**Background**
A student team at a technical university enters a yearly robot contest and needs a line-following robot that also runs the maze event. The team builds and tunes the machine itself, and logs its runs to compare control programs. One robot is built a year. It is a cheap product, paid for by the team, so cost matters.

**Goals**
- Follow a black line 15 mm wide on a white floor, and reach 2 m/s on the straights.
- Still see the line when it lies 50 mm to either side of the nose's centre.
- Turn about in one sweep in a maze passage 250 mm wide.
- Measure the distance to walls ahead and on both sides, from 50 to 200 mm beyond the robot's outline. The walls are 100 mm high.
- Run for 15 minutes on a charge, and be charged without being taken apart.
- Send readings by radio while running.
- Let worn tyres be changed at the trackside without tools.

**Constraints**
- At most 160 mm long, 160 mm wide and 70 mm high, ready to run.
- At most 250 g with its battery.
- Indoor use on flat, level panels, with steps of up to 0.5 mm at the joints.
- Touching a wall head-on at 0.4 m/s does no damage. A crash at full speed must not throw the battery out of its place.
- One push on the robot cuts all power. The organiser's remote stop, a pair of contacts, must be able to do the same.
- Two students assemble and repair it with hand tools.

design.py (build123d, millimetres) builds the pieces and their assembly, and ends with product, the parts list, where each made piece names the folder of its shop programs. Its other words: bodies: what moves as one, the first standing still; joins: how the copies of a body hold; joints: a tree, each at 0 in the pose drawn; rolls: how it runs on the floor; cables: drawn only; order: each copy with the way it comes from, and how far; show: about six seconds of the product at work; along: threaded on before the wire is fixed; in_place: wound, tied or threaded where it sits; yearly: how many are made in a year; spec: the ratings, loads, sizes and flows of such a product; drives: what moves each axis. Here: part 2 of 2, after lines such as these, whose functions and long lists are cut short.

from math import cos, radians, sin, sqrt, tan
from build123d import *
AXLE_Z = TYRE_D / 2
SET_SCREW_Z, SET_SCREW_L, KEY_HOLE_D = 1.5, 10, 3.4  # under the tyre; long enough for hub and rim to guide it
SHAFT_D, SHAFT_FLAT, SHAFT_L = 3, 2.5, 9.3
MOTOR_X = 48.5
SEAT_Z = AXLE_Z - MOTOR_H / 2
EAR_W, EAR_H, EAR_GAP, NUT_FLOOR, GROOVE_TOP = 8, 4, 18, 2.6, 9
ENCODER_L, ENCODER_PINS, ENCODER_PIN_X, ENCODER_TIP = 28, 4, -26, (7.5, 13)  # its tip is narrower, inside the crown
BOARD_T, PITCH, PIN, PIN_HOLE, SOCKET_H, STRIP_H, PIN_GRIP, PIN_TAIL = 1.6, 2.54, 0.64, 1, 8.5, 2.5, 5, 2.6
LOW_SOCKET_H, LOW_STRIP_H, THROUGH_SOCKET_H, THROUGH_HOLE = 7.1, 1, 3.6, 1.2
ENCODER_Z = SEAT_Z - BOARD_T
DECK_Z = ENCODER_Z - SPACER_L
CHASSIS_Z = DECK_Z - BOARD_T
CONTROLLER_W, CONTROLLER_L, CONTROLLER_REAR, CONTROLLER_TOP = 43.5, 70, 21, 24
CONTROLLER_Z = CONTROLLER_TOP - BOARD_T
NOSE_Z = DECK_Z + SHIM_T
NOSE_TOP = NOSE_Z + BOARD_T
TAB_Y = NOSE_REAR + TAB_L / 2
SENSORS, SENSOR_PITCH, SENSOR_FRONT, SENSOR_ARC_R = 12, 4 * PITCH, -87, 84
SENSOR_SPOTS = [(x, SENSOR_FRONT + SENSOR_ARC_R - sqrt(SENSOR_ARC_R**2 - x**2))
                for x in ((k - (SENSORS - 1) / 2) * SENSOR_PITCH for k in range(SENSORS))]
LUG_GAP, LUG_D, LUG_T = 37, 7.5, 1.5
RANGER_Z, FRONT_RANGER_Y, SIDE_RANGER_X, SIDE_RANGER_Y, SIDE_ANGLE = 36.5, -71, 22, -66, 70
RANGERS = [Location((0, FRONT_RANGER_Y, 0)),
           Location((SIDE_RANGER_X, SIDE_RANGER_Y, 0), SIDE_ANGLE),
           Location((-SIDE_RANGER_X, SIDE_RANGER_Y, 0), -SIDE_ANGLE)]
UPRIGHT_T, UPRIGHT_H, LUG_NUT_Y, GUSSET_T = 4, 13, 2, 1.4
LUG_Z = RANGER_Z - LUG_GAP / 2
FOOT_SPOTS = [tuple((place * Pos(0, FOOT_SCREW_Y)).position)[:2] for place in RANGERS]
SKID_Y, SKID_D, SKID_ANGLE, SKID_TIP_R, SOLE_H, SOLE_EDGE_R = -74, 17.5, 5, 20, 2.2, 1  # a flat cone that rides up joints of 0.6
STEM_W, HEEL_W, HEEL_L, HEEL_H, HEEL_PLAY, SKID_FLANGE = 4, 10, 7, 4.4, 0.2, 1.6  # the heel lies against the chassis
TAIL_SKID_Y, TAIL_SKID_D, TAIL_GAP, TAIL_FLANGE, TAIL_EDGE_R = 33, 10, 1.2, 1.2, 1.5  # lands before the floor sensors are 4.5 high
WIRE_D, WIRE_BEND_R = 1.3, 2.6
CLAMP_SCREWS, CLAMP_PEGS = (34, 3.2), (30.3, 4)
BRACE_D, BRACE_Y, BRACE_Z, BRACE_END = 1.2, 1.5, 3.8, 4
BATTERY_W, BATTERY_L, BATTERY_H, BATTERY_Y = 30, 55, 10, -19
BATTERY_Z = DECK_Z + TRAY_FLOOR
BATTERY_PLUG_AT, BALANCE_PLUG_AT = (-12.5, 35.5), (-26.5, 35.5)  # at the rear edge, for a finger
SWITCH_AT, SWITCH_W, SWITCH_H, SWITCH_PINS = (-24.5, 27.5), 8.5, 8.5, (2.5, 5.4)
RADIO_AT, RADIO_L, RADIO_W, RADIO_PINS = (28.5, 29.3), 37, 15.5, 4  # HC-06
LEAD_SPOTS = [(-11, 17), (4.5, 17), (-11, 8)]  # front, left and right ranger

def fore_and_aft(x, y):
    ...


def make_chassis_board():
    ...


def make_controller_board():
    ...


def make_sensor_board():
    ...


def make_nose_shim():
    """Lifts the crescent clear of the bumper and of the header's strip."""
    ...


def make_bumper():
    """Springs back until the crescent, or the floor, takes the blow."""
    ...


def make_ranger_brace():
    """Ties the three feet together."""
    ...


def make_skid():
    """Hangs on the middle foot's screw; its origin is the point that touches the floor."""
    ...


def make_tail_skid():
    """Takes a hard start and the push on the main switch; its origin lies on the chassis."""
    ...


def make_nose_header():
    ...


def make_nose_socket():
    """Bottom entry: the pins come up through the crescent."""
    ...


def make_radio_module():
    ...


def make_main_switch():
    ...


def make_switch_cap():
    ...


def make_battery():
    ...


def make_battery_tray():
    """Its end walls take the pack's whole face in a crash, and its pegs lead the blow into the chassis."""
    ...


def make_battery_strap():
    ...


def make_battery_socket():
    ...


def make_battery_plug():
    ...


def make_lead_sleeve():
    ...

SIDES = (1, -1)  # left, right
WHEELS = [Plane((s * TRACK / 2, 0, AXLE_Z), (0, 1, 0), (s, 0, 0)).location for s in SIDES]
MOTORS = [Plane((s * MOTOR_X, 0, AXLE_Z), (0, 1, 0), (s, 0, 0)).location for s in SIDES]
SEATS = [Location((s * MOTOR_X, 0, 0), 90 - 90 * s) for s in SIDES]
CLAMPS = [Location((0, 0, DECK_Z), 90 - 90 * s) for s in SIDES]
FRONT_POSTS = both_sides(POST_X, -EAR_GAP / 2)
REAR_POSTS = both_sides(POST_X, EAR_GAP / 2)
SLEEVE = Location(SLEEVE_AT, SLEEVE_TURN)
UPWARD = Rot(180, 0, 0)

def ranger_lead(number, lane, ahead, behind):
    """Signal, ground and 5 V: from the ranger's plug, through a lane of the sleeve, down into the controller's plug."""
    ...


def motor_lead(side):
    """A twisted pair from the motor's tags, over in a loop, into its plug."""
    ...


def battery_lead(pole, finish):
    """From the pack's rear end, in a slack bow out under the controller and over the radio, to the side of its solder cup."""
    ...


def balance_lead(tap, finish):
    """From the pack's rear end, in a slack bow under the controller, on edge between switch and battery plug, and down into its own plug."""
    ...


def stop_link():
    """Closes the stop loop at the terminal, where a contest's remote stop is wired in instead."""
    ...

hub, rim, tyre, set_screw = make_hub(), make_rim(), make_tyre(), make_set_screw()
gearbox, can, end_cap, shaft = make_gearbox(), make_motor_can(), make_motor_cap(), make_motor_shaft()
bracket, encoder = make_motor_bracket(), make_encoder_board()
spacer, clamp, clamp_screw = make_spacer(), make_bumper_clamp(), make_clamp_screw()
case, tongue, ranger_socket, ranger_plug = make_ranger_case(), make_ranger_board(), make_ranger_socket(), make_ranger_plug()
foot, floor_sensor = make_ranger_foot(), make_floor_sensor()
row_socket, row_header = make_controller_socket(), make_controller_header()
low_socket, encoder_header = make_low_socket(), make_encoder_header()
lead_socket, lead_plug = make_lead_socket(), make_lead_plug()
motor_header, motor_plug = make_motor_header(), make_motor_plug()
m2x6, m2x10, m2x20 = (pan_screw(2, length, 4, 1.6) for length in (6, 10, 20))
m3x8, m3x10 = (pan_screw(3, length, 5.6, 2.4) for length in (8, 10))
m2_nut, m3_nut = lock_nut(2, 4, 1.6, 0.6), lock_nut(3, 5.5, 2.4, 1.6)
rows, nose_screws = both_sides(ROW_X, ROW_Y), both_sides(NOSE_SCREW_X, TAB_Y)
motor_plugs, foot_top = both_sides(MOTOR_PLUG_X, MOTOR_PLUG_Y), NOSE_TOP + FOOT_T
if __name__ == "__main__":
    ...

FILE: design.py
    assembly = Compound(children=[
        Pos(0, 0, CHASSIS_Z) * make_chassis_board(),  # Chassis board-1
        *[Pos(*at, DECK_Z) * row_socket for at in rows],  # Controller socket
        *[seat * Pos(ENCODER_PIN_X, 0, DECK_Z) * low_socket for seat in SEATS],  # Encoder socket
        *[Pos(*at, DECK_Z) * motor_header for at in motor_plugs],  # Motor header
        *[Pos(*at, DECK_Z) * motor_plug for at in motor_plugs],  # Motor plug
        Pos(*RADIO_AT, DECK_Z) * low_socket,  # Radio socket-1
        Pos(*RADIO_AT, DECK_Z + LOW_SOCKET_H) * make_radio_module(),  # Radio module-1
        Pos(*SWITCH_AT, DECK_Z) * make_main_switch(),  # Main switch-1
        Pos(*SWITCH_AT, DECK_Z) * make_switch_cap(),  # Switch cap-1
        Pos(*BATTERY_PLUG_AT, DECK_Z) * make_battery_socket(),  # Battery socket-1
        Pos(*BATTERY_PLUG_AT, DECK_Z) * make_battery_plug(),  # Battery plug-1
        Pos(*BALANCE_PLUG_AT, DECK_Z) * lead_socket,  # Balance socket-1
        Pos(*BALANCE_PLUG_AT, DECK_Z) * lead_plug,  # Balance plug-1
        Pos(0, BATTERY_Y, DECK_Z) * make_battery_tray(),  # Battery tray-1
        Pos(0, BATTERY_Y, BATTERY_Z) * make_battery(),  # Battery-1
        Pos(0, BATTERY_Y, BATTERY_Z) * make_battery_strap(),  # Battery strap-1
        Pos(0, TAIL_SKID_Y, CHASSIS_Z) * make_tail_skid(),  # Tail skid-1
        Pos(0, TAIL_SKID_Y, CHASSIS_Z - TAIL_FLANGE) * UPWARD * m2x6,  # Tail screw-1
        Pos(0, TAIL_SKID_Y, DECK_Z) * m2_nut,  # Tail nut-1
        Pos(0, 0, DECK_Z + WIRE_D / 2) * make_bumper(),  # Bumper-1
        *[place * clamp for place in CLAMPS],  # Bumper clamp
        *[place * Pos(*at, -BOARD_T) * UPWARD * clamp_screw for place in CLAMPS for at in fore_and_aft(*CLAMP_SCREWS)],  # Clamp screw

        *[Pos(*at, DECK_Z) * spacer for at in FRONT_POSTS],  # Front spacer
        *[Pos(*at, DECK_Z) * spacer for at in REAR_POSTS],  # Rear spacer
        *[seat * Pos(0, 0, ENCODER_Z) * encoder for seat in SEATS],  # Encoder board
        *[seat * Pos(ENCODER_PIN_X, 0, ENCODER_Z - STRIP_H) * encoder_header for seat in SEATS],  # Encoder header
        *[place * gearbox for place in MOTORS],  # Gearbox
        *[place * can for place in MOTORS],  # Motor can
        *[place * end_cap for place in MOTORS],  # Motor end cap
        *[place * shaft for place in MOTORS],  # Motor shaft
        *[seat * Pos(0, 0, SEAT_Z) * bracket for seat in SEATS],  # Motor bracket
        *[Pos(*at, CHASSIS_Z) * UPWARD * m2x20 for at in FRONT_POSTS + REAR_POSTS],  # Bracket screw
        *[Pos(*at, SEAT_Z + NUT_FLOOR) * m2_nut for at in FRONT_POSTS + REAR_POSTS],  # Bracket nut
        *[place * hub for place in WHEELS],  # Hub
        *[place * rim for place in WHEELS],  # Rim
        *[place * tyre for place in WHEELS],  # Tyre
        *[place * Pos(SHAFT_FLAT - SHAFT_D / 2 + SET_SCREW_L, 0, SET_SCREW_Z) * Rot(0, 90, 0) * set_screw for place in WHEELS],  # Set screw

        Pos(0, TAB_Y, DECK_Z) * make_nose_shim(),  # Nose shim-1
        Pos(0, 0, NOSE_Z) * make_sensor_board(),  # Sensor board-1
        Location((0, TAB_Y, DECK_Z), 90) * make_nose_header(),  # Nose header-1
        Location((0, TAB_Y, NOSE_TOP), 90) * make_nose_socket(),  # Nose socket-1
        *[Pos(*at, CHASSIS_Z) * UPWARD * m3x10 for at in nose_screws],  # Nose screw
        *[Pos(*at, NOSE_TOP) * m3_nut for at in nose_screws],  # Nose nut
        *[Pos(*at, NOSE_Z) * floor_sensor for at in SENSOR_SPOTS],  # Floor sensor
        Pos(0, SKID_Y, 0) * make_skid(),  # Skid-1
        *[place * Pos(0, 0, NOSE_TOP) * foot for place in RANGERS],  # Ranger foot
        *[Pos(*at, foot_top) * m2x10 for at in FOOT_SPOTS],  # Foot screw
        *[Pos(*at, NOSE_Z - under) * UPWARD * m2_nut for at, under in zip(FOOT_SPOTS, (SKID_FLANGE, 0, 0))],  # Foot nut
        Pos(0, 0, NOSE_TOP + BRACE_Z) * make_ranger_brace(),  # Ranger brace-1
        *[place * Pos(0, 0, RANGER_Z) * case for place in RANGERS],  # Ranger case
        *[place * Pos(0, 0, RANGER_Z) * tongue for place in RANGERS],  # Ranger board
        *[place * Pos(0, 0, RANGER_Z) * ranger_socket for place in RANGERS],  # Ranger socket
        *[place * Pos(0, 0, RANGER_Z) * ranger_plug for place in RANGERS],  # Ranger plug
        *[place * Pos(0, -LUG_T, LUG_Z) * Rot(90, 0, 0) * m3x8 for place in RANGERS],  # Ranger screw
        *[place * Pos(0, LUG_NUT_Y, LUG_Z) * Rot(-90, 0, 0) * m3_nut for place in RANGERS],  # Ranger nut

        Pos(0, 0, CONTROLLER_Z) * make_controller_board(),  # Controller board-1
        *[Pos(*at, DECK_Z + SOCKET_H) * row_header for at in rows],  # Controller header
        *[Pos(*at, CONTROLLER_TOP) * lead_socket for at in LEAD_SPOTS[:2]],  # Lead socket
        *[Pos(*at, CONTROLLER_TOP) * lead_plug for at in LEAD_SPOTS[:2]],  # Lead plug
        Pos(*LEAD_SPOTS[2], CONTROLLER_TOP) * lead_socket,  # Black lead socket-1
        Pos(*LEAD_SPOTS[2], CONTROLLER_TOP) * lead_plug,  # Black lead plug-1
        SLEEVE * make_lead_sleeve(),  # Lead sleeve-1
    ])


def copies(name, count):
    return [f"{name}-{k}" for k in range(1, count + 1)]


def put(what, way=(0, 0, 1), travel=25):
    return {"put": [what] if isinstance(what, str) else what, "from": list(way), "travel": travel}


def drive_steps(n, side):
    """Encoder board, gearmotor, bracket and wheel of one side."""
    out, nuts = (side, 0, 0), [f"Bracket nut-{n}", f"Bracket nut-{n + 2}"]
    return [
        {"group": f"encoder {n}", "steps": [{"put": [f"Encoder board-{n}"]}, put(f"Encoder header-{n}", DOWN)]},
        put(f"@encoder {n}"),
        {"group": f"motor {n}", "steps": [{"put": [f"Motor bracket-{n}"]},
                                          *({"put": [nut], "path": [[0, 0, 3], [0, y, 0]]} for nut, y in zip(nuts, (-10, 10))),
                                          put([f"{part}-{n}" for part in ("Gearbox", "Motor can", "Motor end cap", "Motor shaft")], DOWN)]},
        put(f"@motor {n}"),
        put([f"Bracket screw-{n}", f"Bracket screw-{n + 2}"], DOWN),
        {"group": f"wheel {n}", "steps": [{"put": [f"Rim-{n}"]}, put(f"Hub-{n}", out)]},
        put(f"@wheel {n}", out),
        put(f"Set screw-{n}", (0, 1, 0)),
        put(f"Tyre-{n}", out),
    ]


def ranger_steps(n):
    back = RANGERS[n - 1].y_axis.direction
    return [{"put": [f"Ranger nut-{n}"], "path": [list(back * 2.5), [0, 0, 25]]},
            put([f"{part}-{n}" for part in ("Ranger case", "Ranger board", "Ranger socket")], -back), put(f"Ranger screw-{n}", -back)]


DOWN = (0, 0, -1)
GEARMOTOR = "N20 DC gear motor 30:1, 6 V, 1000 rpm, 1.6 A at stall"
RANGER = "Sharp GP2Y0A41SK0F infrared distance sensor 4 to 30 cm, 5 V"
SWITCH = "latching push switch 8.5 x 8.5 with cap, 6 pins, 30 V 0.1 A"
BLACK, NYLON = "black plastic", "#d9cfb4 plastic"

product = {
    "name": "Line-following and maze robot",
    "yearly": 1,
    "pieces": {
        "Chassis board": {"folder": "chassis_board", "material": "FR4", "finish": "#3b3d1e plastic"},
        "Controller board": {"folder": "controller_board", "material": "FR4", "finish": "#56626c plastic"},
        "Sensor board": {"folder": "sensor_board", "material": "FR4", "finish": "#64291f plastic"},
        "Encoder board": {"folder": "encoder_board", "material": "FR4", "finish": "#1f2a20 plastic"},
        "Nose shim": {"folder": "nose_shim", "material": "acetal (POM)", "finish": BLACK},
        "Motor bracket": {"folder": "motor_bracket", "material": "PA12", "finish": "white plastic"},
        "Front spacer": {"folder": "spacer", "material": "aluminium 6061-T6", "finish": "black anodised"},
        "Rear spacer": {"folder": "spacer", "material": "aluminium 6061-T6", "finish": "black anodised"},
        "Hub": {"folder": "hub", "material": "aluminium 6061-T6", "finish": "aluminium"},
        "Rim": {"folder": "rim", "material": "PA12", "finish": "black paint"},  # matt carbon black: dark to the encoder's infrared
        "Tyre": {"folder": "tyre", "material": "silicone", "finish": "#96621f rubber"},  # 25 Shore A
        "Bumper": {"folder": "bumper", "material": "spring steel", "finish": "zinc steel"},  # piano wire, EN 10270-1 SH
        "Ranger brace": {"folder": "ranger_brace", "material": "mild steel S235", "finish": "tin"},
        "Bumper clamp": {"folder": "bumper_clamp", "material": "PA12", "finish": BLACK},
        "Ranger foot": {"folder": "ranger_foot", "material": "PA12", "finish": BLACK},
        "Skid": {"folder": "skid", "material": "PA12", "finish": BLACK},
        "Tail skid": {"folder": "tail_skid", "material": "PA12", "finish": BLACK},
        "Battery tray": {"folder": "battery_tray", "material": "PA12", "finish": BLACK},

        "Gearbox": {"bought": GEARMOTOR, "finish": "brass", "material": "brass", "grams": 3},
        "Motor can": {"bought": GEARMOTOR, "finish": "nickel", "material": "steel", "grams": 5.4},
        "Motor end cap": {"bought": GEARMOTOR, "finish": BLACK, "material": "PA6", "grams": 0.4},
        "Motor shaft": {"bought": GEARMOTOR, "finish": "steel", "material": "steel", "grams": 0.7},
        "Ranger case": {"bought": RANGER, "finish": BLACK, "material": "ABS", "grams": 3.1},
        "Ranger board": {"bought": RANGER, "finish": "#a8823c plastic", "material": "FR4", "grams": 0.2},
        "Ranger socket": {"bought": RANGER, "finish": "white plastic", "material": "PA6", "grams": 0.2},
        "Floor sensor": {"bought": "CNY70 reflective optical sensor", "finish": BLACK, "material": "PC", "grams": 0.5},
        "Radio module": {"bought": "HC-06 Bluetooth serial module on its carrier, 5 V", "finish": "#1f6248 plastic", "material": "FR4", "grams": 3.2},
        "Battery": {"bought": "2S lithium polymer battery 7.4 V 450 mAh 25C with main and balance leads",
                    "finish": "#2b2d31 plastic", "material": "LiPo", "grams": 28},
        "Battery plug": {"bought": "XT30U-F plug, 2 pins, 15 A", "finish": BLACK, "material": "PA6", "grams": 0.9},
        "Battery socket": {"bought": "XT30UPB-M board socket, 2 pins, 15 A", "finish": BLACK, "material": "PA6", "grams": 0.9},
        "Balance plug": {"bought": "JST XH plug, 3 pins", "finish": NYLON, "material": "PA6", "grams": 0.25},
        "Balance socket": {"bought": "JST XH socket, 3 pins", "finish": NYLON, "material": "PA6", "grams": 0.3},
        "Battery strap": {"bought": "hook and loop strap 10 mm", "finish": "black fabric", "material": "fabric", "grams": 0.5},
        "Main switch": {"bought": SWITCH, "finish": "#7a1c1a plastic", "material": "PA6", "grams": 1},
        "Switch cap": {"bought": SWITCH, "finish": "#b3221c plastic", "material": "ABS", "grams": 0.3},
        "Controller socket": {"bought": "pin socket 1 x 26, 2.54 mm, with a keying plug", "finish": BLACK, "material": "phosphor bronze", "grams": 2},
        "Controller header": {"bought": "stacking pin header 1 x 26, 2.54 mm, one pin pulled", "finish": BLACK, "material": "brass", "grams": 2.2},
        "Encoder socket": {"bought": "low pin socket 1 x 4, 2.54 mm", "finish": BLACK, "material": "phosphor bronze", "grams": 0.3},
        "Encoder header": {"bought": "pin header 1 x 4, 2.54 mm", "finish": BLACK, "material": "brass", "grams": 0.2},
        "Nose header": {"bought": "low pin header 1 x 10, 2.54 mm", "finish": BLACK, "material": "brass", "grams": 0.4},
        "Nose socket": {"bought": "bottom-entry pin socket 1 x 10, 2.54 mm", "finish": BLACK, "material": "phosphor bronze", "grams": 0.4},
        "Radio socket": {"bought": "low pin socket 1 x 4, 2.54 mm", "finish": BLACK, "material": "phosphor bronze", "grams": 0.3},
        "Motor header": {"bought": "Molex KK 254 header, 2 pins, 4 A", "finish": NYLON, "material": "PA6", "grams": 0.25},
        "Motor plug": {"bought": "Molex KK 254 plug, 2 pins, 4 A", "finish": NYLON, "material": "PA6", "grams": 0.3},
        "Lead socket": {"bought": "JST XH socket, 3 pins", "finish": NYLON, "material": "PA6", "grams": 0.3},
        "Lead plug": {"bought": "JST XH plug, 3 pins", "finish": NYLON, "material": "PA6", "grams": 0.25},
        "Black lead socket": {"bought": "JST XH socket, 3 pins, black", "finish": BLACK, "material": "PA6", "grams": 0.3},
        "Black lead plug": {"bought": "JST XH plug, 3 pins, black", "finish": BLACK, "material": "PA6", "grams": 0.25},
        "Ranger plug": {"bought": "JST PH plug, 3 pins", "finish": "white plastic", "material": "PA6", "grams": 0.15},
        "Lead sleeve": {"bought": "heat-shrink sleeve 9.5 mm", "finish": "#b8241c plastic", "material": "PVC", "grams": 0.3},
        "Bracket screw": {"bought": "ISO7045 M2x20"},
        "Bracket nut": {"bought": "ISO10511 M2"},
        "Set screw": {"bought": "ISO4026 M3x10"},  # set with thread locker
        "Clamp screw": {"bought": "TAPPING 2.2x6.5"},
        "Tail screw": {"bought": "ISO7045 M2x6"},
        "Tail nut": {"bought": "ISO10511 M2"},
        "Nose screw": {"bought": "ISO7045 M3x10"},
        "Nose nut": {"bought": "ISO10511 M3"},
        "Foot screw": {"bought": "ISO7045 M2x10"},
        "Foot nut": {"bought": "ISO10511 M2"},
        "Ranger screw": {"bought": "ISO7045 M3x8"},
        "Ranger nut": {"bought": "ISO10511 M3"},
    },
    "bodies": {
        "frame": ["Chassis board-1"],
        **{name: [f"{part}-{n}" for part in ("Motor shaft", "Hub", "Rim", "Tyre", "Set screw")]
           for n, name in ((1, "left wheel"), (2, "right wheel"))},
    },
    "joins": [
        *[[part, "Chassis board-1", "solder"] for part in (*copies("Controller socket", 2), *copies("Encoder socket", 2),
                                                           *copies("Motor header", 2), "Radio socket-1", "Main switch-1", "Nose header-1",
                                                           "Battery socket-1", "Balance socket-1")],
        *[[part, "Sensor board-1", "solder"] for part in (*copies("Floor sensor", SENSORS), "Nose socket-1")],
        *[[part, "Controller board-1", "solder"] for part in (*copies("Controller header", 2), *copies("Lead socket", 2), "Black lead socket-1")],
        *[["Ranger brace-1", part, "glue"] for part in copies("Ranger foot", 3)],
        *[[f"{a}-{n}", f"{b}-{n}", how] for n in (1, 2) for a, b, how in (
            ("Encoder header", "Encoder board", "solder"), ("Hub", "Rim", "glue"), ("Tyre", "Rim", "snap"))],
        # plugs hold by their contact springs and pull out by hand
        *[[f"{plug}-{n}", f"{socket}-{n}", "press"] for plug, socket, count in (
            ("Encoder header", "Encoder socket", 2), ("Controller header", "Controller socket", 2), ("Nose header", "Nose socket", 1),
            ("Motor plug", "Motor header", 2), ("Lead plug", "Lead socket", 2), ("Black lead plug", "Black lead socket", 1),
            ("Ranger plug", "Ranger socket", 3), ("Radio module", "Radio socket", 1),
            ("Battery plug", "Battery socket", 1), ("Balance plug", "Balance socket", 1)) for n in range(1, count + 1)],
        ["Switch cap-1", "Main switch-1", "press"],
        # the strap closes on itself by hook and loop
        ["Battery strap-1", "Battery-1", "tie"],
        ["Battery strap-1", "Chassis board-1", "tie"],
    ],
    "joints": [{"name": name, "type": "hinge", "on": "frame", "moves": name, "at": [side * MOTOR_X, 0, AXLE_Z], "axis": [1, 0, 0]}
               for side, name in zip(SIDES, ("left wheel", "right wheel"))],
    "drives": [{"joint": name, "by": [f"Gearbox-{n}", f"Motor shaft-{n}"], "rated": 0.016, "peak": 0.064, "speed": 6000}
               for n, name in ((1, "left wheel"), (2, "right wheel"))],
    "rolls": {"along": [0, -1, 0], "wheels": [["left wheel", "Tyre-1"], ["right wheel", "Tyre-2"]]},
    # 7.4 V, 3.6 A peak: battery, red and black lead, XT30 plug, 5 A fuse in a holder behind the controller, 6 A MOSFET.
    #   The main switch, in series with the stop loop at the terminal, works that MOSFET's gate and is the stop: it cuts everything.
    #   A two-cell protector on the chassis watches each cell by the balance lead, and opens the minus line at 2.9 V or 9 A.
    #   The pack is charged where it lies: both its plugs are pulled at the rear, and go to a balance charger.
    #   While the main switch is off, its second pole ties the protector's sense pin to the pack's minus, which wakes it again.
    #   One DRV8251A a motor, 4.1 A peak, which chops at the motor's 1.6 A stall and reports the current to an ADC input;
    #   duty held to 6 V: each motor by its twisted pair and KK plug.
    # 5 V, 0.4 A: AP63205 step-down converter, 2 A, on the chassis. Three rangers, each by its lead to an ADC input; radio on its socket, USART2.
    # 3.3 V, 0.3 A: AMS1117 on the chassis. Controller by its two headers; both encoders by their headers, to timers 3 and 4;
    #   twelve floor sensors, their multiplexer and both blue lamps by the nose header and its socket.
    "cables": [
        *ranger_lead(0, 0, [(-19, -74.5, 36.5), (-15, -63.5, 36.5), (-12.5, -42, 36.5)],
                     [((-6.5, -1, 39), (0.9, 0, 1)), ((-10.5, 13.5, 43.5), (1.5, 0, 0))]),
        *ranger_lead(1, 1, [(19.5, -87, 37.5), (13.5, -85, 38), (10, -72, 37), (-1, -60, 37), (-9, -45, 36.5)],
                     [((3, -2, 37), (0.9, 0, 1)), ((5.5, 9, 40.5), (1.4, 0, 0))]),
        *ranger_lead(2, -1, [(-32, -47, 35), (-21, -41, 33), (-13.5, -34, 35)],
                     [((-9.5, -4, 37), (0.9, 0, 1)), ((-11, 5, 38.5), (1.6, 0, 0))]),
        *motor_lead(1), *motor_lead(-1),
        battery_lead(1, "red plastic"), battery_lead(-1, "black plastic"),
        balance_lead(-1, "red plastic"), balance_lead(0, "white plastic"), balance_lead(1, "black plastic"),
        stop_link(),
    ],
    "order": [
        {"put": ["Chassis board-1"]},
        put([*copies("Controller socket", 2), *copies("Encoder socket", 2), *copies("Motor header", 2), "Radio socket-1",
             "Nose header-1", "Battery socket-1", "Balance socket-1"]),
        put(["Main switch-1", "Switch cap-1"]),
        put("Tail skid-1", DOWN),
        put("Tail screw-1", DOWN),
        put("Tail nut-1"),
        put("Bumper-1"),
        put(copies("Bumper clamp", 2)),
        put(copies("Clamp screw", 4), DOWN),
        put("Nose shim-1"),
        {"group": "nose", "steps": [{"put": ["Sensor board-1"]}, put("Nose socket-1"), put(copies("Floor sensor", SENSORS), DOWN)]},
        put("@nose"),
        put(copies("Nose screw", 2), DOWN),
        put(copies("Nose nut", 2)),
        put([*copies("Front spacer", 2), *copies("Rear spacer", 2)]),
        *drive_steps(1, 1), *drive_steps(2, -1),
        {"group": "feet", "steps": [{"put": ["Ranger brace-1"]}, put(copies("Ranger foot", 3))]},
        put("@feet"),
        put(copies("Foot screw", 3)),
        put("Skid-1", DOWN),
        put(copies("Foot nut", 3), DOWN),
        *ranger_steps(1), *ranger_steps(2), *ranger_steps(3),
        put("Battery tray-1"),
        put("Battery-1"),
        {"put": ["Battery strap-1"], "in_place": "wound"},
        put("Radio module-1"),
        {"group": "controller", "steps": [{"put": ["Controller board-1"]}, put(copies("Controller header", 2), DOWN),
                                          put([*copies("Lead socket", 2), "Black lead socket-1"])]},
        put("@controller", travel=45),
        {"put": ["Lead sleeve-1"], "in_place": "threaded"},
        put([*copies("Motor plug", 2), *copies("Lead plug", 2), "Black lead plug-1"]),
        *[put(f"Ranger plug-{n}", -place.x_axis.direction, 6) for n, place in enumerate(RANGERS, 1)],
        put(["Balance plug-1", "Battery plug-1"]),
    ],
    "show": [
        {"light": True, "seconds": 0.5},
        {"move": {"roll": 200}, "seconds": 2},
        {"move": {"left wheel": 360, "right wheel": -360}, "seconds": 1.5},
        {"move": {"roll": 400}, "seconds": 2},
    ],
    "spec": {"grams": 190, "volts": 7.4, "size": [142, 139, 59],
             "loads": [{"joint": name, "newton_metres": 0.064} for name in ("left wheel", "right wheel")]},
}
